We've got hull-cleaning contractors asking for a diver-guided hydraulic brush cart: a diver steers it along a ship's side while it scrubs. They run it off their own workboats, so their crews should be able to change worn brushes on deck with ordinary spanners. Figure on 10 a year. Each should cost us no more than about 45,000 euros to build. We're a normal subsea fabrication and machine shop, with outside firms for castings, forgings, mouldings, printing, gears, rubber, plating and hydraulics.

It should clean a strip at least 0.75 m wide at 30 m/min or better, and turn round at the end of a lane without backing up. It has to stay on the hull by itself, on the sides and under a flat bottom, and the hulls are steel, aluminium or GRP. Curves down to 10 m radius must work whichever way the cart crosses them. Rated depth is 70 m, in sea water. The diver can't carry it, so it should sit level and within 3 kg of neutral. No electrics in the water, and the diver must be able to stop everything himself.

The boats already carry a power pack giving 100 L/min at 140 bar, pressure-compensated, with filter and cooler. The umbilical is 70 m long, with one DN25 hose each way, and loses about 9 bar. It ends in 3/4 inch couplers: the female screw half on pressure, an ISO 7241 male on return. To fit the launching cradle, keep the cart within 1.6 m by 1.0 m without the umbilical, and under 170 kg in air for the davit.

---

## What the oil and the hull allow

The pack gives 100 L/min. Three brush motors at 25 L/min and 21 L/min for driving make 96. The umbilical takes 9 bar, couplers and pipes about 6 and a flow regulator 8, so a brush motor sees 140 − 23 = 117 bar.

Magnets fail on aluminium and GRP. A spinning disc brush throws water outward and draws itself to the hull. I take 1,040 N a brush at working speed, to be confirmed in a tank. That pull must both scrub and load the wheels.

## Choices that shape the cart

| Question | Chosen | Rejected, and why |
|---|---|---|
| Strip of 0.75 m | Two brushes ahead, one behind, each 298 mm over the tufts | One 826 mm brush: at equal rim speed its drag takes (826/298)² = 7.7 times one small brush's power, against 3. Two side by side leave a bare strip |
| Staying on | Brush suction | Thruster: the spare 4 L/min at 117 bar is only 0.8 kW |
| Depth | Flooded body with closed-cell foam | Sealed box: 0.70 MPa on 3 mm sheet over the 200 mm middle bay gives 0.70 × 200² / (2 × 3²) = 1,560 MPa |
| Steering | One driven wheel turning 90° each way | Skid steering drags tyres across the paint at every correction |
| Wheel torque | Small motor and 12:1 worm | Direct drive needs a motor of about 90 cm³ a turn at the rear, and at the front a motor down beside the wheel, with hoses that swing under the body |
| Body at 10 a year | Laser-cut, folded and welded sheet | Moulded shell: its mould is spread over too few carts for the cost aim |

The front brushes stand 264 mm off the centre line, so the strip is 2 × (264 + 149) = 826 mm. The rear brush overlaps each of them by 34 mm.

## Letting the brushes land and the wheels grip

Each head hangs on two acetal rollers. It tilts fore and aft and can ride up 40 mm over an obstacle. Motor, bearings and brush slide 50 mm on two rods 148 mm apart. At 50 N m each rod takes 50 / 0.148 = 340 N.

At rest the tufts stand 97 − 25 − 12 − 40 = 20 mm off a flat hull. Suction there is estimated at 300 N or more. Against it stand 109 N of spring and, under a ship's bottom, some 150 N of weight and friction.

The two float springs give 21.9 N/mm together. Landed, they are 25 mm short of free length and pass 547 N to the frame. Three heads load the wheels with 1,640 N; the tufts carry the rest of the suction. Two lift springs pull each head hullward with 115 N, so an 85 N head stays in place upside down.

## Torque, axis by axis

- **Brushes:** the 31.6 cm³ motor gives 57 N m at 140 bar, so 57 × 117/140 = 48 N m here, taken as 50 for the loads on other parts. Drag and friction are estimated at 45 to 63 N m, so a heavily loaded brush slows below 750 rpm.
- **Wheels:** with grip taken as 0.6, the cart can pull 1,640 × 0.6 = 985 N. Each axle is sized to use all of it alone: 133 N m on 270 mm rear wheels and 89 N m on the 180 mm front wheel. Ratings are 140 and 90 N m.
- **Stall:** at 140 bar the rear axle would reach 38 × 12 × 0.76 = 347 N m. If one rim took it all, its key would press the aluminium at 347,000 / 12.5 / (24 × 3) = 386 MPa, against a yield of about 240. A 75 bar relief valve across both wheel motors brings this to 207 MPa.
- **Steering:** by hand. The front wheel stands under the column's axis, so its pull doesn't turn the helm. The worm drive sits beside it, reached by a 1:1 spur pair at 90 mm centres.
- **Column:** the wheel's 1,000 N pull acts 426 mm below the upper bush, and the bushes are 186 mm apart. The lower one takes 1,000 × 426/186 = 2,300 N, or 3,100 N for moments if the wheel stalls against an edge. Fifteen M6 screws in three cleats pass that from the bottom plate to the body's walls.

## What each family is made of

| Pieces | Material | Process, and what it asks |
|---|---|---|
| Deck, bottom, walls, ribs, bands | 5052-H32, mostly 3 mm | Laser, brake, rolls, TIG; a third of steel's weight, so less foam |
| Foam | Closed-cell polyurethane | Routed slabs, relieved to pass the cleats |
| Rails, carriers, cross pipes, manifold | 316, painted | Laser, sawing, turning, welding |
| Hangers | 316, passivated | Laser, welded to the carriers |
| Spindles, axles, rods, column | 316 | Turned; seal tracks hard-chromed and ground |
| Worm housings, covers, rims, cartridges | 6061-T6, hard anodised | Milled or turned; bearing seats cut in one set-up |
| Rollers, column bushes | Acetal | Turned; water lubricates the rollers |
| Tyres, float buffers | Polyurethane | Turned from cast tube, so no mould |
| Brush discs | HDPE | Routed; steel sleeves carry bolt load |
| Spur gears | 16MnCr5 | Hobbed, case-hardened |

The cost aim also makes both worm drives share housing, worm set and most covers. Motors, worm sets, tufted rings, valves, bearings, seals and pipe clamps are bought.

## Keeping sea and oil apart

Six 16 mm drains let water in and six 10 mm vents let air out. Worm housings are full of oil, with compensators holding 0.3 bar over the sea. Brush bearings run in grease behind 10 bar lip seals. The brush heads and both worm housings have their own anodes; plastic bearings leave the heads and the steering no sure metal path to those on the body.

## Hoses that follow the heads

Two cross pipes, pressure and return, serve the three brush motors in parallel. Six arched hoses are long enough for tilt, lift and float at a bend radius of 63 mm; the hose chosen must be rated for that. The front motor sits on the helm with two tall loops. A shut centre position in the travel valve holds the wheels up to the relief setting; the worms aren't relied on to lock.

## Building and servicing

1. Weld walls, posts and ribs under the deck, and the pull cord's eyes on it; fit the stern bracket and rails.
2. Lower the brush heads, still without brushes, into their wells; fit pipes and valves.
3. Glue foam to the bottom plate and screw it on, then connect the two hoses under the deck from above.
4. Fit both worm drives, then helm, brushes, manifold, hoses and pull cord. Flush, bleed and trim in a tank.

A brush comes off downward with four M10 bolts.

## Check against the brief

- **Strip:** met on flat plating, 826 mm against 750. The outer tufts turn 33.5 mm inside the cart's width, open to a diver's hand or hose: guards must keep both out yet let the brushes' water through, and more foam carry them. That need is missed. A stiff guard would have to end 40 mm above the hull, to pass what the heads ride over, and the landed tufts turn below that. A lower edge that gives way, and openings that cost no suction, have to be worked out.
- **Speed:** met, 38 m/min before motor leakage, which could take a fifth before it fell to the 30 asked. The two motors together take 554 cm³ per metre, from 21 L/min.
- **Turning round:** to be tested. The helm's 90° each way allows it, but the rear wheels share one driven axle and scrub in tight turns; their 192 mm track limits it.
- **Staying on, all hull materials:** to be tested; landing and grip rest on estimated suction. It falls with the square of speed: at 610 rpm, the worst case for a loaded brush, 1,040 × (610/750)² = 688 N, less than the 547 + 150 = 697 N against it under a bottom. A lifting brush loses tuft friction and speeds up again; where it settles has to be worked out, and softer float springs fitted if it doesn't stay.
- **10 m curves:** on bulging ones met for wheel load, once the brushes have landed. Crossing one takes up to 11 mm of spring travel and leaves 970 N. A hollow one widens the gap at rest to about 31 mm; landing there is to be tested. Under an overhang I don't expect it, with 41 N to spare at 20 mm: may the diver land on flatter plating and drive in? In the hollow the springs are 36 mm short of free length, and 1,040 − 36 × 21.9 − 150 leaves only 102 N to keep a brush landed, so driving in is to be tested too. At about 5 m the wheels lose their load, so the cart can't drive across a tight bilge. Heads don't tilt sideways, so lengthwise there the outer tufts clean poorly. At 10 m the front brushes meet a slope of 264 / 10,000, or 1.5°, so their heads must tilt that far sideways. More play at the rollers and wider wells have to be worked out for it: at the body's underside, 226 mm below the rollers' axis, the float springs would swing 6 mm and have 3.
- **70 m:** to be tested; 7 bar against 10 bar seals, whose rating has to be confirmed at the brush spindles' 1.2 m/s. The foam has to be tested for creep.
- **Neutral and level:** to be tested; estimated 1 kg buoyant, which leaves little reserve.
- **No electrics:** met.
- **Diver's stop:** to be tested. A quarter turn on the manifold stops everything, but that is 1.0 m behind the helm's axis. The travel lever is nearer and stops only the wheels. So the knob has a 60 mm arm, and a pull cord runs from it through two eyes to a handle on the deck, 0.18 m from the helm's axis. The arm's end moves 60 × √2 = 85 mm, which takes a pull of about 80 mm. The grips pass 50 mm above the handle, so steering can't tug it. The pull has to be tried in diver's gloves.
- **Supply:** met, 96 of the 100 L/min at 140 bar, with matching couplers.
- **Size:** met, 1,439 mm at full helm against 1,600, and 893 mm wide against 1,000.
- **Mass:** to be weighed. The design allowance is 125 kg; the pieces are estimated at 141 kg before hoses and oil. That is 16 kg over, so weight must come out or the allowance be reset. The davit's 170 kg leaves 29 kg for hoses, oil, the guards and their foam.
- **Brush change:** met with an ordinary 16 mm socket spanner, which reaches the bolts inside the tufts; the cart must stand on blocks or on its side. On a rolling deck it could fall on the crew, so a trestle that clamps it, and is itself lashed to the deck, must come with each cart. Where it grips the cart, and how strong it must be, have to be worked out.
- **10 a year:** met; no piece needs its own mould.
- **45,000 euros:** not costed. Sheet body, shared worm drives and catalogue hydraulics serve it, but parts and hours have to be priced before release.

Buffers stop the tilt toward the other brush row at 8.4° raised and 7.5° landed, to keep the discs apart. Crossing a 10 m curve needs 177 / 10,000, or 1.0°.

The model that follows doesn't have the guards, the trestle or the sideways tilt yet. I hold up its release for these three, an answer on landing in hollows, the sum for a slowed brush, and the cost.

design.py (build123d, millimetres) builds the pieces and their assembly, and ends with product, the parts list, where each made piece names the folder of its shop programs. Its other words: bodies: what moves as one, the first standing still; joins: how the copies of a body hold; joints: a tree, each at 0 in the pose drawn; stops: copies that meet at the end of a range; couples: gears, screws, belts and cables; rolls: how it runs on the floor; springs: their two ends; cables: drawn only; order: each copy with the way it comes from, and how far; show: about six seconds of the product at work; along: threaded on before the wire is fixed; yearly: how many are made in a year; spec: the ratings, loads, sizes and flows of such a product; drives: what moves each axis. Part 1 of 4:

FILE: design.py
"""Diver-guided hydraulic hull brush cart: x toward the nose, y to its left, z up from the hull."""
from collections import namedtuple
from math import asin, atan2, cos, degrees, hypot, pi, radians, sin, sqrt, tan

from build123d import *


# ---- Float body
DECK, DEPTH, WALL = 430, 194, 3
KEEL = DECK - DEPTH
ROOM = DEPTH - 2 * WALL
STERN, NOSE, BEAM = -600, 604, 372
STERN_KNEE, STERN_TURN, NOSE_KNEE, NOSE_TURN = -494, 50, 494, 54
SWEEP_R, CORNER_R, DECK_EDGE_R = 330, 12, 2
NOTCH_X, NOTCH_Y, NOTCH_R = -324, 164, 6
WELL_L, WELL_W, WELL_ROOM = 204, 200, 0.5
SIDE_WELL, REAR_WELL = (170, 264), (-130, 0)
LUG_T, LUG_FOOT, LUG_TOP, LUG_SHOULDER, OUTER_T = 8, DECK - 70, DECK + 66, DECK + 4, 6
PIVOT_Z = DECK + 32
POST_D, POST_CLEAR = 14, 7.5
ANODE_POSTS = [(315, 300), (435, 300)]
HALF_POSTS = [(-565, 232), (-400, 325), (-280, 140), (-90, 330), (20, 230), *ANODE_POSTS, (310, 140), (555, 195)]
POSTS = [(x, side * y) for side in (-1, 1) for x, y in HALF_POSTS]
CLEAT_L, CLEAT_W, CLEAT_T, CLEAT_OFFSET, CLEAT_PITCH, CLEAT_BOLTS = 150, 20, 15, 12, 30, 5
SNIPE, SCALLOP_R, WEB_HOLE_D, WEB_HOLE_PITCH = 8, 14, 110, 150
FOAM_T, SIDE_FOAM_T, FOAM_LAYERS, FOAM_GAP, FOAM_R = 58, 60, 3, 2, 8  # enough to float the cart level in sea water with about 1 kg to spare, hoses and oil counted
TRIM_AT, TRIM_L, TRIM_W, TRIM_T = (-335, 243), 420, 130, 60  # brings the buoyancy over the centre of mass
TIP_ROOM, BOLT_ROOM = 16, 20  # the foam's room round screw tips and behind the stern bracket's bolts
EYES, EYE_PITCH = (-282, 149), 60
DOUBLER_W, DOUBLER_L, DOUBLER_T = 30, 176, 10
DRAIN_D, SIDE_DRAINS, CENTRE_DRAIN = 16, [(-90, 230), (420, 220)], (250, 6)  # the body floods and drains freely
VENT_D, DECK_VENTS = 10, [(-446, -183), (-428, -203), (-461, -201)]  # the air leaves by these as the body floods
NOSE_VENTS, NOSE_VENT_DROP = (-150, 0, 150), 10  # close under the deck
CORD_D, CORD_H, CORD_EYE_W, CORD_EYE_T, CORD_EYES = 5, 54, 24, 6, [(92, -136), (-306, -115)]  # the diver's pull cord passes over the pipes
HANDLE_AT, HANDLE_H, HANDLE_NECK = (312, -136), 22, 14  # beside the helm, well under its grips

# ---- Brush units
ROLLER_D, ROLLER_L, PEG_D, PEG_L = 80, 31.5, 70, 23
INSERT_D, INSERT_L, INSERT_HOLE = 16, 22, 15
HANGER_W, HANGER_T, HANGER_Y, SLOT_W = 104, 6, 62, 70.6
TILT, LIFT, FLOAT = 10, 40, 50
CARRIER_Z, CARRIER_T, CARRIER_L, CARRIER_WINDOW, EAR_W, ARCH_H = 323, 10, 126, 82, 36, 50
CARRIER_NOTCH_W, CARRIER_NOTCH_Y = 18, 49  # for the heads of the motor's screws
GUARD_Z, GUARD_BAR, GUARD_FROM, GUARD_TO = DECK - 31, 12, 37, 82
BUFFER_D, BUFFER_L, BUFFER_STUD, PLATE_BUFFER_L, PLATE_BUFFER_STUD = 20, 15, 12, 30, 10
LIFT_WIRE, LIFT_OD, LIFT_COILS, LIFT_STRETCH = 2.8, 26, 20, 28  # a pair pulls a head to the hull with 115 N; it weighs 85 N in water
LIFT_Y, ANCHOR_X, ANCHOR_Z, ANCHOR_D, EYE_X, EYE_Z, EYE_R, EYE_W = 84, 44, PIVOT_Z - 87, 8, 80, KEEL + 14, 7, 6
ROD_D, ROD_PLAY, ROD_Y, ROD_Z, ROD_COLLAR, ROD_COLLAR_T, ROD_SPIGOT = 20, 0.15, 74, 182, 30, 6, 16
GUIDE_BUSH_OD, GUIDE_BUSH_L, GUIDE_BUSH_FLANGE, GUIDE_BUSH_LIP = 23, 21.5, 30, 1.5
SLEEVE_D, SLEEVE_SEAT, SLEEVE_RIM, SLEEVE_PRESS = 33, 30, 4, 0.03
PLATE_Z, PLATE_T, PLATE_L, PLATE_END, PLATE_TIP, PLATE_REACH = 294, 15, 96, 60, 36, 94
FLOAT_BUFFER_D, FLOAT_BUFFER_BORE, FLOAT_BUFFER_GRIP, FLOAT_BUFFER_GIVE = 40, 31, 0.4, 1.5
SEAT_Z, SEAT_T, SEAT_TOP = 176, 4, 186
SPRING_WIRE, SPRING_OD, SPRING_COILS, SPRING_FREE = 5, 46, 7.25, 115  # at rest a pair just carries motor and brush; on a flat hull it hands 550 N to the wheels
SPRING_FITTED = PLATE_Z - SLEEVE_RIM - SEAT_Z - SEAT_T
CARTRIDGE_D, CARTRIDGE_WAIST, CARTRIDGE_RIM, CARTRIDGE_Z, CARTRIDGE_PCD = 94, 70, 24, 162, 78
END_COVER_T, END_COVER_SPIGOT = 10, 8
BEARING_Z = (170, 210)
HUB_D, HUB_T, HUB_PILOT, HUB_PILOT_L, HUB_BORE_L, HUB_RECESS, HUB_PCD = 124, 17, 70, 33, 36, 46, 100
HUB_NECK, HUB_NECK_L, HUB_PILOT_BORE = 60, 35, 60
DISC_D, DISC_T, DISC_TOP, DISC_RIM, DISC_BOSS, DISC_DISH = 310, 25, 97, 10, 136, 8
DISC_SLEEVE_D, DISC_SQUEEZE = 16, 0.2
SUCTION = 1040  # N that a brush draws itself to the hull with at its working speed
RING_D, RING_T = 305, 12
TUFT_D, TUFT_L, TUFT_R, TUFT_STEP, TUFT_RINGS, TUFT_SPIRALS, TUFT_SWEEP = 8, 40, 82, 9, 8, 18, 4
BRUSH_GAP = DISC_TOP - DISC_T - RING_T - TUFT_L  # near enough to a flat hull for the spinning brush to draw itself on; the rest of the float follows hollows and wear
DRIVE_ANODE_L, DRIVE_ANODE_W, DRIVE_ANODE_T, DRIVE_ANODE_PITCH, DRIVE_ANODE_SINK = 60, 20, 12, 40, 5

# ---- Orbital motors with end ports and a two-bolt flange, and the standard parts round them
MOTOR_D, MOTOR_PILOT, MOTOR_BOLTS, MOTOR_FLANGE, MOTOR_PORTS = 60, 63, 80, 12, 29
MOTOR_SHAFT, MOTOR_SHAFT_L, MOTOR_PILOT_L = 16, 35, 5
BRUSH_MOTOR_L, FRONT_MOTOR_L, REAR_MOTOR_L = 113, 104, 108
COUPLING_D, COUPLING_L, COUPLING_DROP = 28, 57, 63
MAIN_BEARING, WORM_BEARING, SHAFT_BEARING = (30, 62, 16), (20, 47, 14), (17, 35, 10)  # 6206, 6204, 6003
SEAL_OD, SEAL_W, SEAL_SEAT, SEAL_SHOULDER, GRIT_GAP = 47, 7, 7.5, 38, 0.8  # DIN 3760; each seal faces the higher pressure and backs on a shoulder
CORD, GROOVE_W, GROOVE_DEPTH = 2.5, 3.3, 1.9  # O-rings
KEYS = {5: (5, 3, 2.3), 8: (7, 4, 3.3)}  # DIN 6885 by width: height, depth in the shaft, depth in the hub
FIT, SLIP, TIGHT = 0.04, 0.1, 0.012  # play of a spigot, play of a sliding fit, interference under a bearing's inner ring
RING_PLAY = 0.02  # outer rings slide into H7 seats, on a film of removable retaining compound, so that no ring is pressed through its balls
SEAL_TRACK, TRACK_GAP = 29.9, 1  # the size of the hard chrome as plunge-ground, so that a bearing's ring passes without touching

# ---- Worm drives, the same at nose and stern
MODULE, STARTS, WHEEL_TEETH, WORM_PITCH_D, BACKLASH = 3, 2, 24, 36, 0.3  # axial module
WORM_L, WORM_NECK, WORM_WHEEL_W, WHEEL_OD = 54, 26, 34, 80
WHEEL_PITCH_D, WORM_LEAD = WHEEL_TEETH * MODULE, pi * MODULE * STARTS
WORM_OFFSET = (WORM_PITCH_D + WHEEL_PITCH_D) / 2
WHEEL_LEAD = pi * WHEEL_PITCH_D * pi * WORM_PITCH_D / WORM_LEAD
WORM_BEARING_Z, WORM_SHOULDER = (-43, 75), 99
STUB_SEAT, STUB_GROOVE, STUB_SLOT, STUB_END = 22, 15.2, 1.1, 2  # a gear slides on over its key, and a DIN 471 circlip for 16 keeps it
WORM_STUB = STUB_SEAT + STUB_SLOT + STUB_END
BOX_BACK, BOX_FRONT, BOX_Y, BOX_FOOT, BOX_TOP, BOX_BORE = -86, 56, 38, -50, 98, 82  # the front housing's foot cover passes 34 over the hull
BOX_ANODE_Z, FILL_THREAD, FILL_X = 62, 14, 28
FOOT_COVER_D, FOOT_COVER_T, FOOT_COVER_PCD, FOOT_COVER_ANGLE = 76, 6, 60, 70
COMPENSATOR_D, COMPENSATOR_L = 64, 26
BOX_SCREWS = [(x, y) for x in (-25, 25) for y in (-30, 30)]  # about the worm
BOX_MOUNTS = [(x, y) for x in (10, 42) for y in (-26, 26)]
SIDE_COVER_D, SIDE_COVER_T, SIDE_COVER_SPIGOT, SIDE_COVER_PCD = 112, 10, 17, 95
COLLAR_D, COLLAR_W, WHEEL_SEAT = 38, 4, 25
RETAINER_PILOT = 42
FRONT_D, FRONT_RIM, FRONT_W, FRONT_OFFSET = 180, 156, 44, 72
REAR_X, REAR_D, REAR_RIM, REAR_W, REAR_Y = -488, 270, 246, 62, 65
REAR_HUB_D, REAR_HUB_L, REAR_WEB, RIM_WALL = 48, 35, 8, 5
WASHER_T = 5
STAND_D, STAND_H, STAND_RECESS, STAND_RING = 100, 64, 5.3, 50
BRACKET_T, BRACKET_W, BRACKET_TOP, SHELF_T, SHELF_W, SHELF_OVER = 12, 190, DECK - 8, 12, 120, 3
BRACKET_BOLTS_Y, BRACKET_BOLTS_Z = 72, (KEEL + 34, DECK - 28)
SHELF_Z = REAR_D / 2 + BOX_TOP
GUSSET_T, GUSSET_Y, GUSSET_L, GUSSET_H = 8, 42, 116, 135

# ---- Steering
STEER_X, STEER_POSE, STEER_RANGE = 474, -21, 90
FLANGE_D, FLANGE_T, FLANGE_SPIGOT, FLANGE_PCD = 124, 8, 66, 100
BUSH_OD, BUSH_L, BUSH_LIP = 56, 24, 2
COLUMN_D, COLUMN_BORE, COLUMN_SPIGOT, COLUMN_TOP, COLUMN_SEAT = 50, 30, 44, DECK + 34, 30
COLUMN_WAIST, COLUMN_JOURNAL, BACKING_RING_T = 41, 56, 2
CLIP_GROOVE, CLIP_SLOT, CLIP_T = 37, 1.6, 1.5  # DIN 472 for a 35 bore
STOP_R, STOP_PIN, STOP_ANGLE, STOP_DEPTH = 37.5, 10, 225, 6
SPUR_MODULE, SPUR_TEETH, SPUR_W, SPUR_HUB_D, SPUR_HUB_R = 2, 45, 12, 28, 1.5
SPUR_CENTRES = SPUR_MODULE * SPUR_TEETH
SPUR_ANGLE = degrees(atan2(FRONT_OFFSET, -WORM_OFFSET))
CASE_R, CASE_POCKET, CASE_SCREW_R, CASE_H, CASE_FLOOR, CROWN_T = 64, 49.5, 56, 28, 7, 10
CROWN_POCKET_D, CROWN_POCKET_DEPTH = 80, 6  # over the worm's gear, where the plate is only a lid
CASE_Z = FRONT_D / 2 + BOX_TOP
CROWN_Z = CASE_Z + CASE_H
HELM_D, HELM_H, HELM_FLAT = 100, 30, 47
HELM_Z = DECK + FLANGE_T + BUSH_LIP + 0.2
GRIP_D, GRIP_L, GRIP_RISE, GRIP_Z = 25, 250, 38, 16
HOOP_R, HOOP_D, HOOP_WALL, HOOP_SEAT, SADDLE_D = 122, 19, 1.5, 14, 20
HOOP_ALONG = (HOOP_R - HELM_FLAT + HOOP_SEAT * sin(radians(GRIP_RISE))) / cos(radians(GRIP_RISE))
HOOP_Z = GRIP_Z + HOOP_ALONG * sin(radians(GRIP_RISE)) + HOOP_SEAT * cos(radians(GRIP_RISE))

# ---- Oil lines: ISO 8434-1 ends, 22L (M30 x 2) on the mains and 12L (M18 x 1.5) on the branches
OIL_BAR = 140
CONE_12L, CONE_22L, CONE_ANGLE = (14.3, 12.2, 7), (24.3, 22.2, 7.5), 24  # the sealing seat: mouth, socket, depth
LINE_Z, CLAMP_W = DECK + 21, 30
PIPE_D, PIPE_BORE, PIPE_HALF, PRESSURE_X, RETURN_X = 27, 21, 285, 52, -5
PRESSURE_TAPS, RETURN_TAPS = (-259, 313, 23), (-280, 243, -28)  # for the right, left and rear brush
PRESSURE_END, RETURN_END = 330, -298
NIPPLE_D, NIPPLE_SPIGOT, NIPPLE_TIP, MAIN_NIPPLE_TIP, ELBOW_REACH, ELBOW_TIP = 20, 14, 39, 30, 30, 42
MANIFOLD_X, MANIFOLD_D, MANIFOLD_HALF, MANIFOLD_SEAT, COUPLER_Y, DUMP_Y = -542, 44, 135, 21.5, 86, 18
BLOCK_D, BLOCK_W, BLOCK_FROM, BLOCK_TO, DUMP_FLAT = 65, 45, -16, 46, 28
BAR_L, BAR_W, BAR_T = 440, 50, 6
BAR_SCREWS = [(x, y) for x in (-16, 16) for y in (-195, 195)]
MANIFOLD_Z = DECK + BAR_T + MANIFOLD_SEAT
TUBE_D, FEED_D, TUBE_WALL, TUBE_BEND, TUBE_X, TUBE_Y = 12, 15, 1.5, 36, -205, 146
TUBE_SET_IN = 9  # a welded tube ends this far from the cross pipe's axis
VALVE_X, VALVE_W, VALVE_FROM, VALVE_TO, VALVE_H = 280, 40, -84, 92, 38
VALVE_INLET_Y, VALVE_PORTS, VALVE_SCREWS = -55, (-28, 38), [(11, -56), (-11, 6)]
# Two hoses pass under the deck, from the travel valve to the return pipe and the drain tube. All four ends are screwed on above the deck,
# and either hose draws out through the slots with its ends on
VALVE_OUTLETS, BANJO_Z, HOSE_ELBOW_REACH, DRAIN_END = (-8, 20), 12, 18, -147
DUCT_W, DUCT_DROPS, DUCT_KNEES = 30, (90, 114), [(200, 20), (-5, TUBE_Y)]
DUCT_FORE = [(VALVE_X + VALVE_W / 2 + BANJO_Z, y) for y in VALVE_OUTLETS]
DUCT_AFT = [(RETURN_X - NIPPLE_TIP - HOSE_ELBOW_REACH, TUBE_Y), (DRAIN_END - TUBE_SET_IN + NIPPLE_TIP + HOSE_ELBOW_REACH, TUBE_Y)]
REGULATOR_L = 45
RELIEF_BAR, RELIEF_THREAD, RELIEF_NOSE, RELIEF_DEPTH = 75, 20, 15, 26  # the wheel motors' relief cartridge and its cavity in the travel valve
RELIEF_Y, RELIEF_D, RELIEF_L, RELIEF_FLATS, RELIEF_HEAD = 55, 22, 45, 24, 12
LEVER_Y, LEVER_POSE, LEVER_RANGE = 74, 132, 35
THROTTLE_X, THROTTLE_Y, THROTTLE_W = 272, -110, 28
UNION_STOP, UNION_THREAD = 14, 11
TUBE_PATH = [(TUBE_X, -TUBE_Y, LINE_Z), (-85, -TUBE_Y, LINE_Z), (-12, -102, LINE_Z + 24), (66, -84, LINE_Z + 24), (128, VALVE_INLET_Y, LINE_Z),
             (VALVE_X - VALVE_W / 2 - UNION_STOP, VALVE_INLET_Y, LINE_Z)]
MAIN_HOSE, BRUSH_HOSE, DRIVE_HOSE = 30, 21, 18
# DIN 3015 clamps by name: bore, length, screw pitch, half height, half the tension gap, and where they stand (x, y, turn)
CLAMPS = {
    "Hose clamp half": (MAIN_HOSE + 0.4, 59, 40, 21, 0, [(-312, -340, 90), (-312, 340, 90)]),
    "Pipe clamp half": (PIPE_D, 59, 40, 21, 0.3, [(RETURN_X, -194, 0), (RETURN_X, 178, 0), (PRESSURE_X, -44, 0), (PRESSURE_X, 128, 0)]),
    "Tube clamp half": (TUBE_D, 37, 20, 13, 0.2, [(-165, -TUBE_Y, 90), (-165, TUBE_Y, 90), (180, VALVE_INLET_Y, 90)]),
    "Feed clamp half": (FEED_D, 42, 26, 16, 0.3, [(130, THROTTLE_Y, 90)]),
}

# ---- Grab rails
RAIL_D, RAIL_WALL, RAIL_FROM, RAIL_TO, RAIL_Y, RAIL_Z = 25, 2, -385, 342, 434, DECK - 86
STANDOFF_W, STANDOFF_T, FOOT_T = 25, 10, 6
FOOT_X, FOOT_L, FOOT_W, FOOT_PITCH, FOOT_SCREW_Y = -235, 52, 29, 28, 356
LEG_END = KEEL + WALL
LEG_SCREW_Z = LEG_END + 20
PAD_L, PAD_W, PAD_PITCH = 66, 28, 48

UP, DOWN = (0, 0, 1), (0, 0, -1)
BASE = (Align.CENTER, Align.CENTER, Align.MIN)
PITCH = {6: 1, 8: 1.25, 10: 1.5, 12: 1.75, 14: 1.5, 18: 1.5, 22: 1.5}
CLEAR = {6: 6.6, 8: 9, 10: 11, 12: 13}
CLINCH_HOLE, SINK_M6, LARGE_WASHER_T = 8.7, 13.5, 2.5
BOTTOM_TIP_R = 2  # the bottom plate's six square corners
EDGE_BREAK = 0.3  # cut edges that a hand meets are chamfered by so much, or tumbled, before the coat; most solids leave them square
Drilling = namedtuple("Drilling", "at along d depth tap thread sink counterbore", defaults=(0, 0, 0, None))


# ---- Features that many pieces share
def polar(r, angle):
    return r * cos(radians(angle)), r * sin(radians(angle))


def circle_of(diameter, count=4, first=45):
    return [polar(diameter / 2, first + k * 360 / count) for k in range(count)]


def level(points, z):
    return [(x, y, z) for x, y in points]


def tapped(points, size, thread, along=DOWN):
    return [Drilling(p, along, size - PITCH[size], thread + 3 * PITCH[size], size, thread) for p in points]


def clear(points, size, thickness, along=DOWN, **head):
    return [Drilling(p, along, CLEAR[size], thickness + 1, **head) for p in points]


def drilled(holes):
    """What the drills, taps and countersinks take out."""
    for h in holes:
        r = h.d / 2
        mouth = [(r, 0)]
        if h.tap:
            mouth = [(h.tap / 2, 0), (h.tap / 2, h.thread), (r, h.thread)]
        if h.sink:
            mouth = [(h.sink / 2, 0), (r, h.sink / 2 - r)]
        if h.counterbore:
            mouth = [(h.counterbore[0] / 2, 0), (h.counterbore[0] / 2, h.counterbore[1]), (r, h.counterbore[1])]
        with BuildPart(mode=Mode.PRIVATE) as tool:
            revolve(outline_xz([(0, 0), *mouth, (r, h.depth), (0, h.depth + 0.6 * r)]), Axis.Z)
        yield Plane(h.at, z_dir=h.along).location * tool.part


def outline_xz(points):
    return Face(Wire.make_polygon([(r, 0, z) for r, z in points]))


def stepped(outside, inside=(), start=0, edge=0.5):
    """Half section of a round piece from (diameter, length) steps that run up from start; its outer corners are chamfered."""
    def side(steps):
        z, points = start, []
        for d, length in steps:
            points += [Vector(d / 2, z), Vector(d / 2, z + length)]
            z += length
        return points

    corners = side(outside) + side(inside or [(0, sum(length for _, length in outside))])[::-1]
    points = []
    for a, b, c in zip(corners[-1:] + corners, corners, corners[1:] + corners):
        if edge and b.X and (b - a).cross(c - b).Z > 0 and min((b - a).length, (c - b).length) > 4 * edge - 0.01:
            points += [b + (a - b).normalized() * edge, b + (c - b).normalized() * edge]
        else:
            points.append(b)
    return outline_xz([(p.X, p.Y) for p in points])


def ring_groove(d, before, after):
    """Steps of a spigot with an O-ring groove."""
    return [(d - FIT, before), (d - 2 * GROOVE_DEPTH, GROOVE_W), (d - FIT, after)]


def seal_track(start, end):
    """Half section of what is ground off a 30 shaft where a lip seal runs."""
    return stepped([(MAIN_BEARING[0] + 1, end - start)], [(SEAL_TRACK, end - start)], start, 0)


def sealing_cone(cone, z=0):
    """Half section of an ISO 8434-1 seat whose mouth lies on z and opens upward."""
    mouth, socket, depth = cone
    run_in = (mouth - socket) / 2 / tan(radians(CONE_ANGLE / 2))
    return outline_xz([(0, z - depth), (socket / 2, z - depth), (socket / 2, z - run_in), (mouth / 2, z), (0, z)])


def keyseat(shaft, width, length, z):
    """The floor of a DIN 6885 keyseat on a shaft's +x side."""
    with BuildSketch(Plane.YZ.offset(shaft / 2 - KEYS[width][1]), mode=Mode.PRIVATE) as seat:
        with Locations((0, z)):
            SlotOverall(length, width, rotation=90)
    return seat.sketch


def keyway(bore, width, play=0):
    """The section of a DIN 6885 keyway on a bore's +x side."""
    with BuildSketch(mode=Mode.PRIVATE) as way:
        Rectangle(bore / 2 + KEYS[width][2], width + play, align=(Align.MIN, Align.CENTER))
    return way.sketch


def teeth(module, count, backlash, outside=None):
    """Section of a 20 degree involute gear with a tooth on +x."""
    pitch, pressure = module * count / 2, radians(20)
    base, tip, root = pitch * cos(pressure), outside / 2 if outside else pitch + module, pitch - 1.25 * module

    def half(r):
        roll = sqrt(max(r * r / base / base - 1, 0))
        return degrees((pi / count - backlash / pitch) / 2 + tan(pressure) - pressure - roll + atan2(roll, 1))

    radii = [max(base, root) + (tip - max(base, root)) * (k / 5) ** 1.5 for k in range(6)]
    with BuildSketch(mode=Mode.PRIVATE) as gear:
        with BuildLine():
            for k in range(count):
                at, step = k * 360 / count, 360 / count
                for side in (-1, 1):
                    Spline([polar(r, at + side * half(r)) for r in radii])
                    if root < base:
                        Line(polar(root, at + side * half(root)), polar(base, at + side * half(root)))
                CenterArc((0, 0), tip, at - half(tip), 2 * half(tip))
                CenterArc((0, 0), root, at + half(root), step - 2 * half(root))
        make_face()
    return gear.sketch


# ---- Float body: marine aluminium, welded from below, filled with foam and closed by a screwed bottom
STERN_Y = BEAM - (STERN_KNEE - STERN) * tan(radians(STERN_TURN))
NOSE_Y = BEAM - (NOSE - NOSE_KNEE) * tan(radians(NOSE_TURN))
WELL_CENTRES = [(SIDE_WELL[0], -SIDE_WELL[1]), SIDE_WELL, REAR_WELL]
WELL_END = WELL_L / 2 + WALL
COLUMN_POSTS = [(STEER_X + x, y) for x, y in circle_of(FLANGE_PCD)]
CLAMP_SINK = 6
CLAMP_HEADS = [(x + dx, y + dy, LINE_Z + height - CLAMP_SINK) for _, _, pitch, height, _, spots in CLAMPS.values()
               for x, y, turn in spots for dx, dy in circle_of(pitch, 2, turn)]
TALL_HEADS = [head for head in CLAMP_HEADS if head[2] == 2 * LINE_Z - DECK - CLAMP_SINK]
LOW_HEADS = [head for head in CLAMP_HEADS if head not in TALL_HEADS]
EYE_SCREWS = [(x, side * EYE_PITCH / 2) for x in EYES for side in (-1, 1)]
MANIFOLD_SCREWS = [(MANIFOLD_X + x, y) for x, y in BAR_SCREWS]
VALVE_MOUNTS = [(VALVE_X + x, y) for x, y in VALVE_SCREWS]
FOOT_SCREWS = [(FOOT_X + dx * FOOT_PITCH / 2, side * FOOT_SCREW_Y) for side in (-1, 1) for dx in (-1, 1)]
DECK_NUTS = [head[:2] for head in CLAMP_HEADS] + MANIFOLD_SCREWS + VALVE_MOUNTS + FOOT_SCREWS
# Three cleats round the column hand the 2300 N of its lower bearing from the bottom plate to the stringers and the nose: a point on the wall, and the turn
CLEATS = [((STEER_X, -WELL_W / 2), 0), ((NOSE - WALL, 0), 90), ((STEER_X, WELL_W / 2), 180)]
CLEAT_ROW = [((k - (CLEAT_BOLTS - 1) / 2) * CLEAT_PITCH, CLEAT_OFFSET) for k in range(CLEAT_BOLTS)]
CLEAT_SCREWS = [tuple(Vector(at) + Vector(p).rotate(Axis.Z, turn))[:2] for at, turn in CLEATS for p in CLEAT_ROW]
BRIDGE_DRAIN = (EYES[0], 0)
DRAINS = [CENTRE_DRAIN, BRIDGE_DRAIN, *[(x, side * y) for side in (-1, 1) for x, y in SIDE_DRAINS]]


def plan(inset=0):
    """The body's outline seen from above."""
    half = [(STERN, -STERN_Y), (STERN_KNEE, -BEAM), (NOSE_KNEE, -BEAM), (NOSE, -NOSE_Y)]
    with BuildSketch(mode=Mode.PRIVATE) as outline:
        Polygon(*half, *[(x, -y) for x, y in half[::-1]], align=None)
        knees = [v for v in outline.vertices() if abs(v.Y) > BEAM - 1]
        fillet(knees, SWEEP_R)
        fillet([v for v in outline.vertices() if v.X < STERN + 0.1 or v.X > NOSE - 0.1], CORNER_R)
        if inset:
            offset(amount=-inset)
    return outline.sketch


def hull_plate(well_w, holes):
    """The plan less notch, wells, the steering column's hole and the screw holes, given as (diameter, points)."""
    with BuildSketch(mode=Mode.PRIVATE) as plate:
        add(plan())
        with Locations((STERN, 0)):
            RectangleRounded(2 * (NOTCH_X - STERN), 2 * NOTCH_Y, NOTCH_R, mode=Mode.SUBTRACT)
        with Locations(REAR_WELL):
            Rectangle(WELL_L + WELL_ROOM, well_w, mode=Mode.SUBTRACT)
        with Locations(*[(x, y * (1 + WELL_W / 2 / abs(y))) for x, y in WELL_CENTRES[:2]]):
            Rectangle(WELL_L + WELL_ROOM, well_w + WELL_W, mode=Mode.SUBTRACT)
        for d, points in [(FLANGE_SPIGOT + 0.3, [(STEER_X, 0)]), *holes]:
            with Locations(*points):
                Circle(d / 2, mode=Mode.SUBTRACT)
    return plate.sketch


def duct(*points):
    """A slot for the hoses under the deck, from point to point."""
    with BuildSketch(mode=Mode.PRIVATE) as slot:
        for a, b in zip(points, points[1:]):
            SlotCenterPoint((Vector(a) + Vector(b)) / 2, b, DUCT_W)
    return slot.sketch


def make_deck():
    with BuildPart() as deck:
        extrude(hull_plate(WELL_W + 2 * LUG_T, [(CLINCH_HOLE, DECK_NUTS), (CLEAR[6], COLUMN_POSTS + EYE_SCREWS), (VENT_D, DECK_VENTS)]), WALL)
        extrude(duct(*DUCT_FORE) + duct(*DUCT_AFT), WALL, UP, mode=Mode.SUBTRACT)
        fillet([edge for wire in deck_rims(deck.part, -1) for edge in wire.edges()], DECK_EDGE_R)
    return deck.part


def deck_rims(deck, face):
    """The outline, the rear well and the two slots, whose upper edges are rounded; face is 0 below and -1 on top."""
    side = deck.faces().filter_by(Plane.XY).sort_by(Axis.Z)[face]
    return [side.outer_wire(), *[wire for wire in side.inner_wires() if len(wire.edges()) > 1]]


def bottom_blank():
    """The bottom plate as it leaves the laser."""
    with BuildPart(mode=Mode.PRIVATE) as blank:
        extrude(hull_plate(WELL_W, [(POST_CLEAR, POSTS + CLEAT_SCREWS), (CLEAR[6], COLUMN_POSTS), (DRAIN_D, DRAINS)]), WALL)
        uprights = blank.edges().filter_by(Axis.Z)
        at_notch = [edge for edge in uprights.group_by(Axis.X)[0] if abs(edge.center().Y) < NOTCH_Y + 1]
        at_wells = [edge for edge in uprights if abs(edge.center().Y) > BEAM - 1 and abs(edge.center().X - SIDE_WELL[0]) < WELL_L / 2 + WELL_ROOM]
        fillet(at_notch + at_wells, BOTTOM_TIP_R)
    return blank.part


def make_bottom_plate():
    with BuildPart() as bottom:
        add(bottom_blank())
        chamfer(bottom.faces().sort_by(Axis.Z)[0].outer_wire().edges(), EDGE_BREAK)
    return bottom.part


NOSE_VENT_HOLES = [Drilling((NOSE, y, ROOM - NOSE_VENT_DROP), (-1, 0, 0), VENT_D, WALL + 1, sink=VENT_D + 2 * EDGE_BREAK) for y in NOSE_VENTS]


def make_nose_band():
    with BuildPart() as band:
        with BuildSketch():
            add(plan())
            add(plan(WALL), mode=Mode.SUBTRACT)
            with Locations((SIDE_WELL[0] + WELL_END, 0)):
                Rectangle(NOSE, 3 * BEAM, align=(Align.MIN, Align.CENTER), mode=Mode.INTERSECT)
        extrude(amount=ROOM)
        add(drilled(NOSE_VENT_HOLES), mode=Mode.SUBTRACT)
    return band.part


LEG_NUT_HEIGHTS = (LEG_SCREW_Z - KEEL - WALL, DECK - WALL - LEG_SCREW_Z)  # one for each way up; the rail's leg covers both


def make_side_band():
    with BuildPart() as band:
        with BuildSketch():
            add(plan())
            add(plan(WALL), mode=Mode.SUBTRACT)
            with Locations((SIDE_WELL[0] - WELL_END, -NOTCH_Y - WALL)):
                Rectangle(2 * NOSE, BEAM, align=(Align.MAX, Align.MAX), mode=Mode.INTERSECT)
        extrude(amount=ROOM)
        add(drilled([Drilling((FOOT_X, -BEAM, z), (0, 1, 0), CLINCH_HOLE, WALL + 1) for z in LEG_NUT_HEIGHTS]), mode=Mode.SUBTRACT)
    return band.part


NOTCH_BOLTS = [(side * BRACKET_BOLTS_Y, z) for side in (-1, 1) for z in BRACKET_BOLTS_Z]


def make_notch_wall():
    with BuildPart() as wall:
        with BuildSketch():
            with Locations((STERN, 0)):
                RectangleRounded(2 * (NOTCH_X - STERN + WALL), 2 * (NOTCH_Y + WALL), NOTCH_R + WALL)
                RectangleRounded(2 * (NOTCH_X - STERN), 2 * NOTCH_Y, NOTCH_R, mode=Mode.SUBTRACT)
                Rectangle(NOSE, BEAM, align=(Align.MIN, Align.CENTER), mode=Mode.INTERSECT)
        extrude(amount=ROOM)
        add(drilled(clear([(NOTCH_X, y, z - KEEL - WALL) for y, z in NOTCH_BOLTS], 10, WALL, (1, 0, 0))), mode=Mode.SUBTRACT)
    return wall.part


# Bridge rib, rear well's side and stringer stand in line: two beams from the stern bracket to the nose.
BRIDGE_L, STRINGER_X = REAR_WELL[0] - WELL_END - NOTCH_X - WALL, REAR_WELL[0] + WELL_END
STRINGER_L, WEB_Y = NOSE - WALL - STRINGER_X, (-WELL_W / 2, WELL_W / 2 + WALL)


def web(length, scallops=(), holes=0):
    with BuildPart() as plate:
        with BuildSketch() as outline:
            Rectangle(length, ROOM, align=(Align.MIN, Align.MIN))
            chamfer(outline.vertices(), SNIPE)
            for x in scallops:
                with Locations((x, ROOM)):
                    Circle(SCALLOP_R, mode=Mode.SUBTRACT)
            if holes:
                with Locations((length / 2, ROOM / 2)), GridLocations(WEB_HOLE_PITCH, 0, holes, 1):
                    Circle(WEB_HOLE_D / 2, mode=Mode.SUBTRACT)
        extrude(amount=WALL)
    return plate.part


def make_bridge_rib():
    return web(BRIDGE_L)


def make_stringer():  # scalloped under the feed clamp's nut
    return web(STRINGER_L, [x - STRINGER_X for x, _, _ in CLAMPS["Feed clamp half"][-1]], 4)


def make_well_end():
    with BuildPart() as wall:
        with BuildSketch():
            Rectangle(WELL_W + 2 * LUG_T, ROOM, align=(Align.CENTER, Align.MIN))
        extrude(amount=WALL)
    return wall.part


def well_side(thickness, holes):
    with BuildPart() as wall:
        with BuildSketch():
            Rectangle(WELL_L, LUG_FOOT - KEEL - WALL, align=(Align.CENTER, Align.MIN))
            for hole in holes:
                with Locations(hole):
                    Circle(CLEAR[6] / 2, mode=Mode.SUBTRACT)
        extrude(amount=thickness)
    return wall.part


def make_well_side():
    return well_side(WALL, [])


def make_outer_well_side():
    return well_side(OUTER_T, [(side * PAD_PITCH / 2, RAIL_Z - KEEL - WALL) for side in (-1, 1)])


def make_lug_plate():
    """Its origin is the rollers' axis."""
    x, foot, shoulder = WELL_L / 2, LUG_FOOT - PIVOT_Z, LUG_SHOULDER - PIVOT_Z
    with BuildPart() as lug:
        with BuildSketch():
            with BuildLine():
                Polyline((-x, shoulder), (-x, foot), (x, foot), (x, shoulder))
                ThreePointArc((x, shoulder), (0, LUG_TOP - PIVOT_Z), (-x, shoulder))
            make_face()
            Circle(CLEAR[12] / 2, mode=Mode.SUBTRACT)
        extrude(amount=LUG_T)
    return lug.part


def make_spring_eye():
    """Its origin is the hole that takes a lift spring's hook; +x meets the well's end."""
    with BuildPart() as eye:
        with BuildSketch():
            Circle(EYE_R)
            Rectangle(WELL_L / 2 - EYE_X, 2 * EYE_R, align=(Align.MIN, Align.CENTER))
            Circle(3, mode=Mode.SUBTRACT)
        extrude(amount=EYE_W)
    return eye.part


POST_HOLES = tapped([(0, 0, ROOM)], 6, 18) + tapped([(0, 0, 0)], 6, 18, UP)


def make_post():
    with BuildPart() as post:
        Cylinder(POST_D / 2, ROOM, align=BASE)
        add(drilled(POST_HOLES), mode=Mode.SUBTRACT)
    return post.part


CLEAT_HOLES = tapped(level(CLEAT_ROW, CLEAT_T), 6, CLEAT_T + 3)


def make_cleat():  # welded to a wall along y = 0, flush with its lower edge
    with BuildPart() as bar:
        with BuildSketch():
            Rectangle(CLEAT_L, CLEAT_W, align=(Align.CENTER, Align.MIN))
        extrude(amount=CLEAT_T)
        add(drilled(CLEAT_HOLES), mode=Mode.SUBTRACT)
    return bar.part


DOUBLER_HOLES = tapped(level(circle_of(EYE_PITCH, 2, 90), DOUBLER_T), 6, DOUBLER_T + 3)


def make_eye_doubler():  # takes a pad eye's screws and spreads the lift
    with BuildPart() as bar:
        with BuildSketch():
            RectangleRounded(DOUBLER_W, DOUBLER_L, 6)
        extrude(amount=DOUBLER_T)
        add(drilled(DOUBLER_HOLES), mode=Mode.SUBTRACT)
    return bar.part


def cord_eye(height, hole):
    """Stands on the deck, square to the pull cord."""
    with BuildPart() as eye:
        with BuildSketch():
            Rectangle(CORD_EYE_W, height, align=(Align.CENTER, Align.MIN))
            with Locations((0, height)):
                Circle(CORD_EYE_W / 2)
                Circle(hole / 2, mode=Mode.SUBTRACT)
        extrude(amount=CORD_EYE_T)
    return eye.part


def make_cord_eye():  # its hole is rounded, to spare the cord
    with BuildPart() as eye:
        add(cord_eye(CORD_H, 2 * CORD_D))
        fillet(eye.edges().filter_by(GeomType.CIRCLE).sort_by(SortBy.RADIUS)[:2], 2)
    return eye.part


def make_handle_eye():  # holds the pull cord's handle by its neck
    return cord_eye(HANDLE_H, HANDLE_NECK)


def make_side_foam():  # closed-cell polyurethane for 70 m of depth, pierced under the longer deck screws
    with BuildPart() as slab:
        with BuildSketch():
            add(plan(WALL + FOAM_GAP))
            with Locations((0, WELL_W / 2 + WALL + FOAM_GAP)):
                Rectangle(3 * NOSE, BEAM, align=(Align.CENTER, Align.MIN), mode=Mode.INTERSECT)
            with Locations((STERN, 0)):
                RectangleRounded(2 * (NOTCH_X - STERN + WALL + FOAM_GAP), 2 * (NOTCH_Y + WALL + FOAM_GAP), FOAM_R, mode=Mode.SUBTRACT)
            with Locations((SIDE_WELL[0], SIDE_WELL[1] + WELL_W / 2), (REAR_WELL[0], -WELL_W / 2)):
                RectangleRounded(2 * (WELL_END + FOAM_GAP), 2 * (WELL_W + LUG_T + FOAM_GAP), FOAM_R, mode=Mode.SUBTRACT)
            with Locations(*HALF_POSTS, *SIDE_DRAINS):
                Circle(POST_D / 2 + FOAM_GAP, mode=Mode.SUBTRACT)
            with Locations((FOOT_X, BEAM)):
                RectangleRounded(FOOT_PITCH + TIP_ROOM, 2 * (BEAM - FOOT_SCREW_Y) + TIP_ROOM, FOAM_R, mode=Mode.SUBTRACT)
            with Locations(*[(x, y) for x, y in MANIFOLD_SCREWS if y > 0]):
                Circle(TIP_ROOM / 2, mode=Mode.SUBTRACT)
            _, _, pitch, _, _, spots = CLAMPS["Tube clamp half"]
            with Locations(spots[1][:2]):
                SlotCenterToCenter(pitch, TIP_ROOM, rotation=90, mode=Mode.SUBTRACT)
        extrude(amount=SIDE_FOAM_T)
    return slab.part


def make_slotted_foam():  # the left side's upper two slabs, with the hoses' way
    with BuildPart() as slab:
        add(make_side_foam())
        extrude(duct(*DUCT_KNEES, DUCT_AFT[1]), SIDE_FOAM_T, UP, mode=Mode.SUBTRACT)
    return slab.part


def centre_bay(column_room):
    """The foam is rigid, and each slab passes the cleats and their welds on its way in from below."""
    room = CLEAT_W + FOAM_GAP
    with BuildSketch(mode=Mode.PRIVATE) as bay:
        with Locations((STRINGER_X + FOAM_GAP, 0)):
            Rectangle(STRINGER_L - FOAM_GAP - room, WELL_W - 2 * FOAM_GAP, align=(Align.MIN, Align.CENTER))
        with Locations(*[at for at, _ in CLEATS[::2]]):
            RectangleRounded(CLEAT_L + 2 * FOAM_R, 2 * room, FOAM_R, mode=Mode.SUBTRACT)
        with Locations((STEER_X, 0)):
            Circle(column_room / 2 + FOAM_GAP, mode=Mode.SUBTRACT)
    return bay.sketch


def make_centre_foam():  # the middle bay's upper two slabs, with the hoses' way
    with BuildPart() as slab:
        with BuildSketch():
            add(centre_bay(FLANGE_SPIGOT))
            with Locations(*COLUMN_POSTS):
                Circle(POST_D / 2 + FOAM_GAP, mode=Mode.SUBTRACT)
        extrude(amount=FOAM_T)
        extrude(duct(*DUCT_FORE, *DUCT_KNEES) + duct(DUCT_FORE[0], DUCT_KNEES[0]), FOAM_T, UP, mode=Mode.SUBTRACT)
    return slab.part


def make_keel_foam():  # the middle bay's lowest slab
    with BuildPart() as slab:
        with BuildSketch():
            add(centre_bay(FLANGE_PCD + POST_D))
            with Locations(CENTRE_DRAIN):
                Circle(DRAIN_D / 2 + FOAM_GAP, mode=Mode.SUBTRACT)
        extrude(amount=FOAM_T)
    return slab.part


def make_bridge_foam():  # clear of the stern bracket's bolts
    with BuildPart() as slab:
        with BuildSketch():
            with Locations((REAR_WELL[0] - WELL_END - FOAM_GAP, 0)):
                Rectangle(BRIDGE_L - BOLT_ROOM - FOAM_GAP, WELL_W - 2 * FOAM_GAP, align=(Align.MAX, Align.CENTER))
            with Locations(BRIDGE_DRAIN):
                Circle(DRAIN_D / 2 + FOAM_GAP, mode=Mode.SUBTRACT)
        extrude(amount=FOAM_T)
    return slab.part


def make_trim_foam():  # glued under the left stern arm, against the weight of the stern gear and of the front drive's offset
    with BuildPart() as slab:
        with BuildSketch():
            SlotOverall(TRIM_L, TRIM_W)
        extrude(amount=TRIM_T)
    return slab.part


# ---- Grab rails
def make_rail():
    with BuildPart() as rail:
        revolve(stepped([(RAIL_D, RAIL_TO - RAIL_FROM)], [(RAIL_D - 2 * RAIL_WALL, RAIL_TO - RAIL_FROM)], edge=0), Axis.Z)
    return rail.part


PAD_FACE, LEG_FACE, LEG_L = SIDE_WELL[1] + WELL_W / 2 + OUTER_T + FOOT_T, BEAM + STANDOFF_T, DECK + FOOT_T - LEG_END


def standoff(face):
    with BuildPart() as bar:
        Box(STANDOFF_W, STANDOFF_T, RAIL_Y - RAIL_D / 2 - face, align=BASE)
    return bar.part


def make_front_standoff():
    return standoff(PAD_FACE)


def make_rear_standoff():
    return standoff(LEG_FACE)


def make_rail_pad():
    with BuildPart() as pad:
        with BuildSketch():
            RectangleRounded(PAD_L, PAD_W, 4)
            with GridLocations(PAD_PITCH, 0, 2, 1):
                Circle(CLEAR[6] / 2, mode=Mode.SUBTRACT)
        extrude(amount=FOOT_T)
    return pad.part

def make_rail_foot():
    """Lies on the deck, whose edge is its origin; +y is outboard."""
    with BuildPart() as foot:
        with BuildSketch():
            with Locations((0, -FOOT_W / 2)):
                RectangleRounded(FOOT_L, FOOT_W, 12)
            with Locations((0, FOOT_SCREW_Y - BEAM)):
                with GridLocations(FOOT_PITCH, 0, 2, 1):
                    Circle(CLEAR[6] / 2, mode=Mode.SUBTRACT)
        extrude(amount=FOOT_T)
    return foot.part


LEG_HOLES = clear([(0, STANDOFF_T / 2, LEG_SCREW_Z - LEG_END)], 6, STANDOFF_T, (0, -1, 0))


def make_rail_leg():
    with BuildPart() as leg:
        Box(STANDOFF_W, STANDOFF_T, LEG_L, align=BASE)
        add(drilled(LEG_HOLES), mode=Mode.SUBTRACT)
    return leg.part


# ---- Brush unit: a carrier hangs on two rollers; motor, bearings and brush sink together on its two rods, against springs
ROLLER_HOLES = [Drilling((0, 0, 0), UP, INSERT_HOLE, INSERT_L + 3)]  # for a threaded insert


def make_roller():
    with BuildPart() as roller:
        revolve(stepped([(ROLLER_D, ROLLER_L), (PEG_D, PEG_L)], edge=0), Axis.Z)
        fillet(roller.edges().sort_by(Axis.Z)[-1], 8)
        add(drilled(ROLLER_HOLES), mode=Mode.SUBTRACT)
    return roller.part


HANGER_HOLES = tapped([(ANCHOR_X, ANCHOR_Z - PIVOT_Z, HANGER_T)], 6, HANGER_T + 3)


def make_hanger():
    """Its origin is the roller's axis; the slot's upper end rests on the roller."""
    drop = PIVOT_Z - CARRIER_Z
    with BuildPart() as hanger:
        with BuildSketch():
            Circle(HANGER_W / 2)
            Rectangle(HANGER_W, drop, align=(Align.CENTER, Align.MAX))
            with Locations((0, -LIFT / 2)):
                SlotOverall(PEG_D + LIFT, SLOT_W, rotation=90, mode=Mode.SUBTRACT)
            with Locations((0, -drop)):
                RectangleRounded(EAR_W + 4, 2 * ARCH_H, 12, mode=Mode.SUBTRACT)  # straddles the carrier's ear and lets the rod's screw in
        extrude(amount=HANGER_T)
        add(drilled(HANGER_HOLES), mode=Mode.SUBTRACT)
    return hanger.part


LIFT_LEAN = degrees(atan2(EYE_X - ANCHOR_X, ANCHOR_Z - EYE_Z))
LIFT_FITTED = round(hypot(EYE_X - ANCHOR_X, ANCHOR_Z - EYE_Z) - EYE_R - ANCHOR_D / 2)


def coil(outside, wire, length):
    """The envelope of a coil spring."""
    with BuildPart() as spring:
        revolve(stepped([(outside, length)], [(outside - 2 * wire, length)], edge=0), Axis.Z)
    return spring.part


def make_lift_spring():  # hooked at both ends; keeps the head on the hull's side of its slots when the cart works upside down
    return coil(LIFT_OD, LIFT_WIRE, LIFT_FITTED)


def make_guard_frame():
    with BuildPart() as frame:
        with BuildSketch():
            with Locations((-GUARD_FROM, 0)):
                Rectangle(GUARD_TO - GUARD_FROM, 2 * HANGER_Y, align=(Align.MAX, Align.CENTER))
                Rectangle(GUARD_TO - GUARD_FROM - GUARD_BAR, 2 * (HANGER_Y - GUARD_BAR), align=(Align.MAX, Align.CENTER), mode=Mode.SUBTRACT)
        extrude(amount=GUARD_BAR)
    return frame.part


RODS = circle_of(2 * ROD_Y, 2, 90)
BUFFER_HOLES = tapped([(-CARRIER_L / 2, 0, CARRIER_T / 2)], 6, BUFFER_STUD + 2, (1, 0, 0))


def make_carrier_plate():  # the motor passes through its window; the guide rods hang from its ears
    with BuildPart() as plate:
        with BuildSketch():
            RectangleRounded(CARRIER_L, 2 * HANGER_Y, 8)
            SlotCenterToCenter(2 * ROD_Y, EAR_W, rotation=90)
            RectangleRounded(CARRIER_WINDOW, CARRIER_WINDOW, 12, mode=Mode.SUBTRACT)
            SlotOverall(2 * CARRIER_NOTCH_Y, CARRIER_NOTCH_W, rotation=90, mode=Mode.SUBTRACT)
            with Locations(*RODS):
                Circle(ROD_SPIGOT / 2, mode=Mode.SUBTRACT)
        extrude(amount=CARRIER_T)
        add(drilled(BUFFER_HOLES), mode=Mode.SUBTRACT)
    return plate.part


ROD_L, ROD_TOP = CARRIER_Z - ROD_COLLAR_T - ROD_Z, CARRIER_Z + CARRIER_T - 0.5 - ROD_Z
ROD_HOLES = tapped([(0, 0, 0)], 10, 22, UP) + tapped([(0, 0, ROD_TOP)], 10, 24)


def make_guide_rod():  # 148 apart, the pair takes the brush's torque as 340 N a rod; its collar carries the float buffer
    with BuildPart() as rod:
        revolve(stepped([(ROD_D - ROD_PLAY, ROD_L), (ROD_COLLAR, ROD_COLLAR_T), (ROD_SPIGOT - FIT, ROD_TOP - ROD_L - ROD_COLLAR_T)]), Axis.Z)
        add(drilled(ROD_HOLES), mode=Mode.SUBTRACT)
    return rod.part


SLEEVE_Z, SLEEVE_TOP = SEAT_TOP + FLOAT + GUIDE_BUSH_LIP, ROD_Z + ROD_L - GUIDE_BUSH_LIP - FLOAT_BUFFER_GIVE


def make_guide_sleeve():  # pressed into the motor plate from below; a float spring bears on its rim
    outside = [(SLEEVE_D, PLATE_Z - SLEEVE_RIM - SLEEVE_Z), (SPRING_OD, SLEEVE_RIM), (SLEEVE_SEAT + SLEEVE_PRESS, PLATE_T),
               (SLEEVE_SEAT - 0.5, SLEEVE_TOP - PLATE_Z - PLATE_T)]
    with BuildPart() as sleeve:
        revolve(stepped(outside, [(GUIDE_BUSH_OD, SLEEVE_TOP - SLEEVE_Z)]), Axis.Z)
    return sleeve.part


def make_float_buffer():  # 95 Shore A, stretched over the rod's collar; it ends the upward travel on the motor plate, and drives that onto the sleeve's rim
    height = CARRIER_Z - PLATE_Z - PLATE_T
    with BuildPart() as ring:
        revolve(stepped([(FLOAT_BUFFER_D, height)], [(FLOAT_BUFFER_BORE, height - ROD_COLLAR_T), (ROD_COLLAR - FLOAT_BUFFER_GRIP, ROD_COLLAR_T)]), Axis.Z)
    return ring.part


def make_spring_seat():  # its boss centres the spring and ends the downward travel
    with BuildPart() as seat:
        revolve(stepped([(SPRING_OD + 1, SEAT_T), (SLEEVE_D, SEAT_TOP - SEAT_Z - SEAT_T)], [(CLEAR[10], ROD_Z - SEAT_Z), (ROD_D, SEAT_TOP - ROD_Z)]), Axis.Z)
    return seat.part


def make_float_spring():
    return coil(SPRING_OD, SPRING_WIRE, SPRING_FITTED)


def anode_holes(x, z, along=(-1, 0, 0)):
    return tapped([(x, side * DRIVE_ANODE_PITCH / 2, z) for side in (-1, 1)], 6, 15, along)


PLATE_HOLES = tapped(level(circle_of(MOTOR_BOLTS, 2, 90), PLATE_T), 8, PLATE_T + 3) + clear(level(circle_of(CARTRIDGE_PCD), PLATE_T), 6, PLATE_T, sink=SINK_M6)
PLATE_ANODE_HOLES = anode_holes(-PLATE_L / 2, PLATE_T / 2, (1, 0, 0))
PLATE_BUFFER_HOLES = [Drilling((PLATE_L / 2, 0, PLATE_T / 2), (-1, 0, 0), 5, PLATE_BUFFER_STUD + 3.5, 6, PLATE_BUFFER_STUD + 1.5)]


def make_motor_plate():  # faced on both sides, since its thickness sets the squeeze of the O-ring under the motor
    quarter = [(PLATE_L / 2, PLATE_END / 2), (PLATE_TIP / 2, PLATE_REACH)]
    half = [*[(x, -y) for x, y in quarter[::-1]], *quarter]
    with BuildPart() as plate:
        with BuildSketch() as outline:
            Polygon(*half, *[(-x, -y) for x, y in half], align=None)
            fillet(outline.vertices(), 10)
            Circle(MOTOR_PILOT / 2, mode=Mode.SUBTRACT)
            with Locations(*RODS):
                Circle(SLEEVE_SEAT / 2, mode=Mode.SUBTRACT)
        extrude(amount=PLATE_T)
        add(drilled(PLATE_HOLES + PLATE_ANODE_HOLES + PLATE_BUFFER_HOLES), mode=Mode.SUBTRACT)
    return plate.part


CARTRIDGE_L = PLATE_Z - CARTRIDGE_Z
CARTRIDGE_HOLES = tapped(level(circle_of(CARTRIDGE_PCD), CARTRIDGE_L), 6, 16) + tapped(level(circle_of(CARTRIDGE_PCD), 0), 6, 18, UP)
CARTRIDGE_SEAT = BEARING_Z[1] + MAIN_BEARING[2] + 0.3 - CARTRIDGE_Z
CARTRIDGE_TOP = CARTRIDGE_L + PLATE_T - STAND_RECESS


def pilot_groove(z):
    """Half section of the groove for the O-ring under a motor's pilot; z is the face that it is cut in."""
    return stepped([(STAND_RING + CORD + GROOVE_W, CORD)], [(STAND_RING + CORD - GROOVE_W, CORD)], z + STAND_RECESS - MOTOR_PILOT_L - GROOVE_DEPTH, 0)


def cartridge_blank():
    bore = MAIN_BEARING[1] + RING_PLAY
    outside = [(CARTRIDGE_D, CARTRIDGE_RIM), (CARTRIDGE_WAIST, CARTRIDGE_L - 2 * CARTRIDGE_RIM), (CARTRIDGE_D, CARTRIDGE_RIM),
               (MOTOR_PILOT - FIT, CARTRIDGE_TOP - CARTRIDGE_L)]
    with BuildPart() as blank:
        revolve(stepped(outside, [(bore, CARTRIDGE_SEAT), (54, CARTRIDGE_L - 5 - CARTRIDGE_SEAT), (44, CARTRIDGE_TOP - CARTRIDGE_L + 5)]), Axis.Z)
        revolve(outline_xz([(bore / 2, 0), (bore / 2 + 0.9, 0), (bore / 2, 1.6)]), Axis.Z, mode=Mode.SUBTRACT)  # the O-ring's lead-in
    return blank.part


def make_cartridge():  # an O-ring under the motor's pilot closes it above, so that bearings and coupling run in grease
    with BuildPart() as housing:
        add(cartridge_blank())
        revolve(pilot_groove(CARTRIDGE_TOP), Axis.Z, mode=Mode.SUBTRACT)
        add(drilled(CARTRIDGE_HOLES), mode=Mode.SUBTRACT)
    return housing.part


END_COVER_HOLES = clear(level(circle_of(CARTRIDGE_PCD), 0), 6, END_COVER_T, UP, sink=SINK_M6)


def make_end_cover():
    with BuildPart() as cover:
        outside = [(CARTRIDGE_D, END_COVER_T), *ring_groove(MAIN_BEARING[1], 2, END_COVER_SPIGOT - 2 - GROOVE_W)]
        revolve(stepped(outside, [(SEAL_OD, SEAL_SEAT), (SEAL_SHOULDER, END_COVER_T - SEAL_SEAT), (53, END_COVER_SPIGOT)]), Axis.Z)
        add(drilled(END_COVER_HOLES), mode=Mode.SUBTRACT)
    return cover.part


HUB_Z, HUB_TOP = DISC_TOP - HUB_PILOT_L, DISC_TOP + HUB_T + HUB_NECK_L
SPINDLE_Z = HUB_TOP - HUB_BORE_L + 1
SPINDLE_SHOULDER = PLATE_Z + PLATE_T - COUPLING_DROP
STUB_L = COUPLING_DROP - MOTOR_SHAFT_L - 1
SPINDLE_KEYS = [(WHEEL_SEAT, 8, 32, (HUB_TOP - SPINDLE_Z) / 2), (MOTOR_SHAFT, 5, 25, SPINDLE_SHOULDER + STUB_L / 2 - SPINDLE_Z)]
SPINDLE_HOLES = tapped([(0, 0, 0)], 10, 22, UP)


def spindle_section(grinding_stock=0):
    journal, width = MAIN_BEARING[0] + TIGHT + grinding_stock, MAIN_BEARING[2]
    return stepped([(WHEEL_SEAT - FIT, HUB_TOP - SPINDLE_Z), (journal, BEARING_Z[0] + width - HUB_TOP), (COLLAR_D, BEARING_Z[1] - BEARING_Z[0] - width),
                    (journal, SPINDLE_SHOULDER - BEARING_Z[1]), (MOTOR_SHAFT - FIT, STUB_L)])


def make_spindle():
    with BuildPart() as spindle:
        revolve(spindle_section(), Axis.Z)
        revolve(seal_track(HUB_TOP - SPINDLE_Z, BEARING_Z[0] - TRACK_GAP - SPINDLE_Z), Axis.Z, mode=Mode.SUBTRACT)
        for key in SPINDLE_KEYS:
            extrude(keyseat(*key), 5, mode=Mode.SUBTRACT)
        add(drilled(SPINDLE_HOLES), mode=Mode.SUBTRACT)
    return spindle.part


def keyed_sleeve(length):
    """Lies between a shaft's shoulder and the motor's pilot, with 1 of end float."""
    with BuildPart() as sleeve:
        revolve(stepped([(COUPLING_D, length)], [(MOTOR_SHAFT, length)]), Axis.Z)
        extrude(keyway(MOTOR_SHAFT, 5), length, mode=Mode.SUBTRACT)
    return sleeve.part


def make_coupling():
    return keyed_sleeve(COUPLING_L)


def make_brush_coupling():  # quenched and tempered, for the 320 MPa that the motor's short key puts on it at the peak
    return keyed_sleeve(COUPLING_L)


def make_worm_coupling():
    return keyed_sleeve(COUPLING_L)


HUB_L = HUB_TOP - HUB_Z
HUB_HOLES = tapped(level(circle_of(HUB_PCD), HUB_L - HUB_NECK_L), 10, HUB_T + 3)


def make_brush_hub():  # its neck is keyed to the spindle, whose end bolt lies in the recess; the brush has a pilot and four M10 on a 100 circle
    outside = [(HUB_PILOT - 0.2, HUB_PILOT_L), (HUB_D, HUB_T), (HUB_NECK, HUB_NECK_L)]
    inside = [(HUB_PILOT_BORE, HUB_PILOT_L), (HUB_RECESS, HUB_L - HUB_PILOT_L - HUB_BORE_L), (WHEEL_SEAT, HUB_BORE_L)]
    with BuildPart() as hub:
        revolve(stepped(outside, inside), Axis.Z)
        extrude(keyway(WHEEL_SEAT, 8), HUB_L, mode=Mode.SUBTRACT)
        add(drilled(HUB_HOLES), mode=Mode.SUBTRACT)
    return hub.part


DISC_HOLE = DISC_SLEEVE_D + 0.5
DISC_HOLES = [Drilling(p, DOWN, DISC_HOLE, DISC_T + 1) for p in level(circle_of(HUB_PCD), DISC_T)]
DISC_SLEEVE_L = DISC_T + RING_T - DISC_SQUEEZE


def make_brush_disc():
    """Dished on top, inside a raised rim."""
    with BuildPart() as disc:
        with BuildSketch():
            Circle(DISC_D / 2)
            Circle(HUB_PILOT / 2, mode=Mode.SUBTRACT)
        extrude(amount=DISC_T)
        with BuildSketch(Plane.XY.offset(DISC_T)):
            Circle(DISC_D / 2 - DISC_RIM)
            Circle(DISC_BOSS / 2, mode=Mode.SUBTRACT)
        extrude(amount=-DISC_DISH, mode=Mode.SUBTRACT)
        add(drilled(DISC_HOLES), mode=Mode.SUBTRACT)
    return disc.part


def make_disc_sleeve():  # takes a disc bolt's preload past the plastics, and drives them
    with BuildPart() as sleeve:
        revolve(stepped([(DISC_SLEEVE_D, DISC_SLEEVE_L)], [(CLEAR[10], DISC_SLEEVE_L)], edge=0), Axis.Z)
    return sleeve.part


def bristle_ring(hand):
    """Polyamide tufts on spirals that trail the way the brush turns; the outer four rings have twice as many."""
    tufts = []
    for ring in range(TUFT_RINGS):
        count = TUFT_SPIRALS * (1 + ring // 4)
        tufts += circle_of(2 * (TUFT_R + ring * TUFT_STEP), count, -hand * ring * TUFT_SWEEP)
    with BuildPart() as brush:
        with BuildSketch():
            Circle(RING_D / 2)
            Circle(HUB_PILOT / 2, mode=Mode.SUBTRACT)
            with Locations(*circle_of(HUB_PCD)):
                Circle(DISC_HOLE / 2, mode=Mode.SUBTRACT)
        extrude(amount=RING_T)
        with Locations(*level(tufts, -TUFT_L)):
            Cylinder(TUFT_D / 2, TUFT_L, align=BASE)
    return brush.part


def make_left_bristle_ring():  # left-hand spiral, for the right and the rear brush
    return bristle_ring(1)


def make_right_bristle_ring():  # right-hand spiral, for the left brush
    return bristle_ring(-1)


# ---- Worm drive: the origin is the middle of the axle, which runs along y; the worm stands behind it
# Gear rooms are filled brim full with synthetic gear oil and cartridges with marine grease; their flat joints take liquid gasket
# A compensator on each housing takes up the oil's swelling (19 mL in the larger room for 60 K) and keeps it 0.3 bar over the sea
BOX_TOP_HOLES = tapped([(x - WORM_OFFSET, y, BOX_TOP) for x, y in BOX_SCREWS], 6, 17) + tapped(level(BOX_MOUNTS, BOX_TOP), 8, 18)
BOX_SIDE_HOLES = {side: tapped([(x, side * BOX_Y, z) for x, z in circle_of(SIDE_COVER_PCD)], 6, 14, (0, -side, 0)) for side in (-1, 1)}
BOX_WINDOWS = [Drilling((x, BOX_Y, BOX_ANODE_Z), (0, -1, 0), 22, 2 * BOX_Y + 1) for x in (-12, 16)]  # they save weight
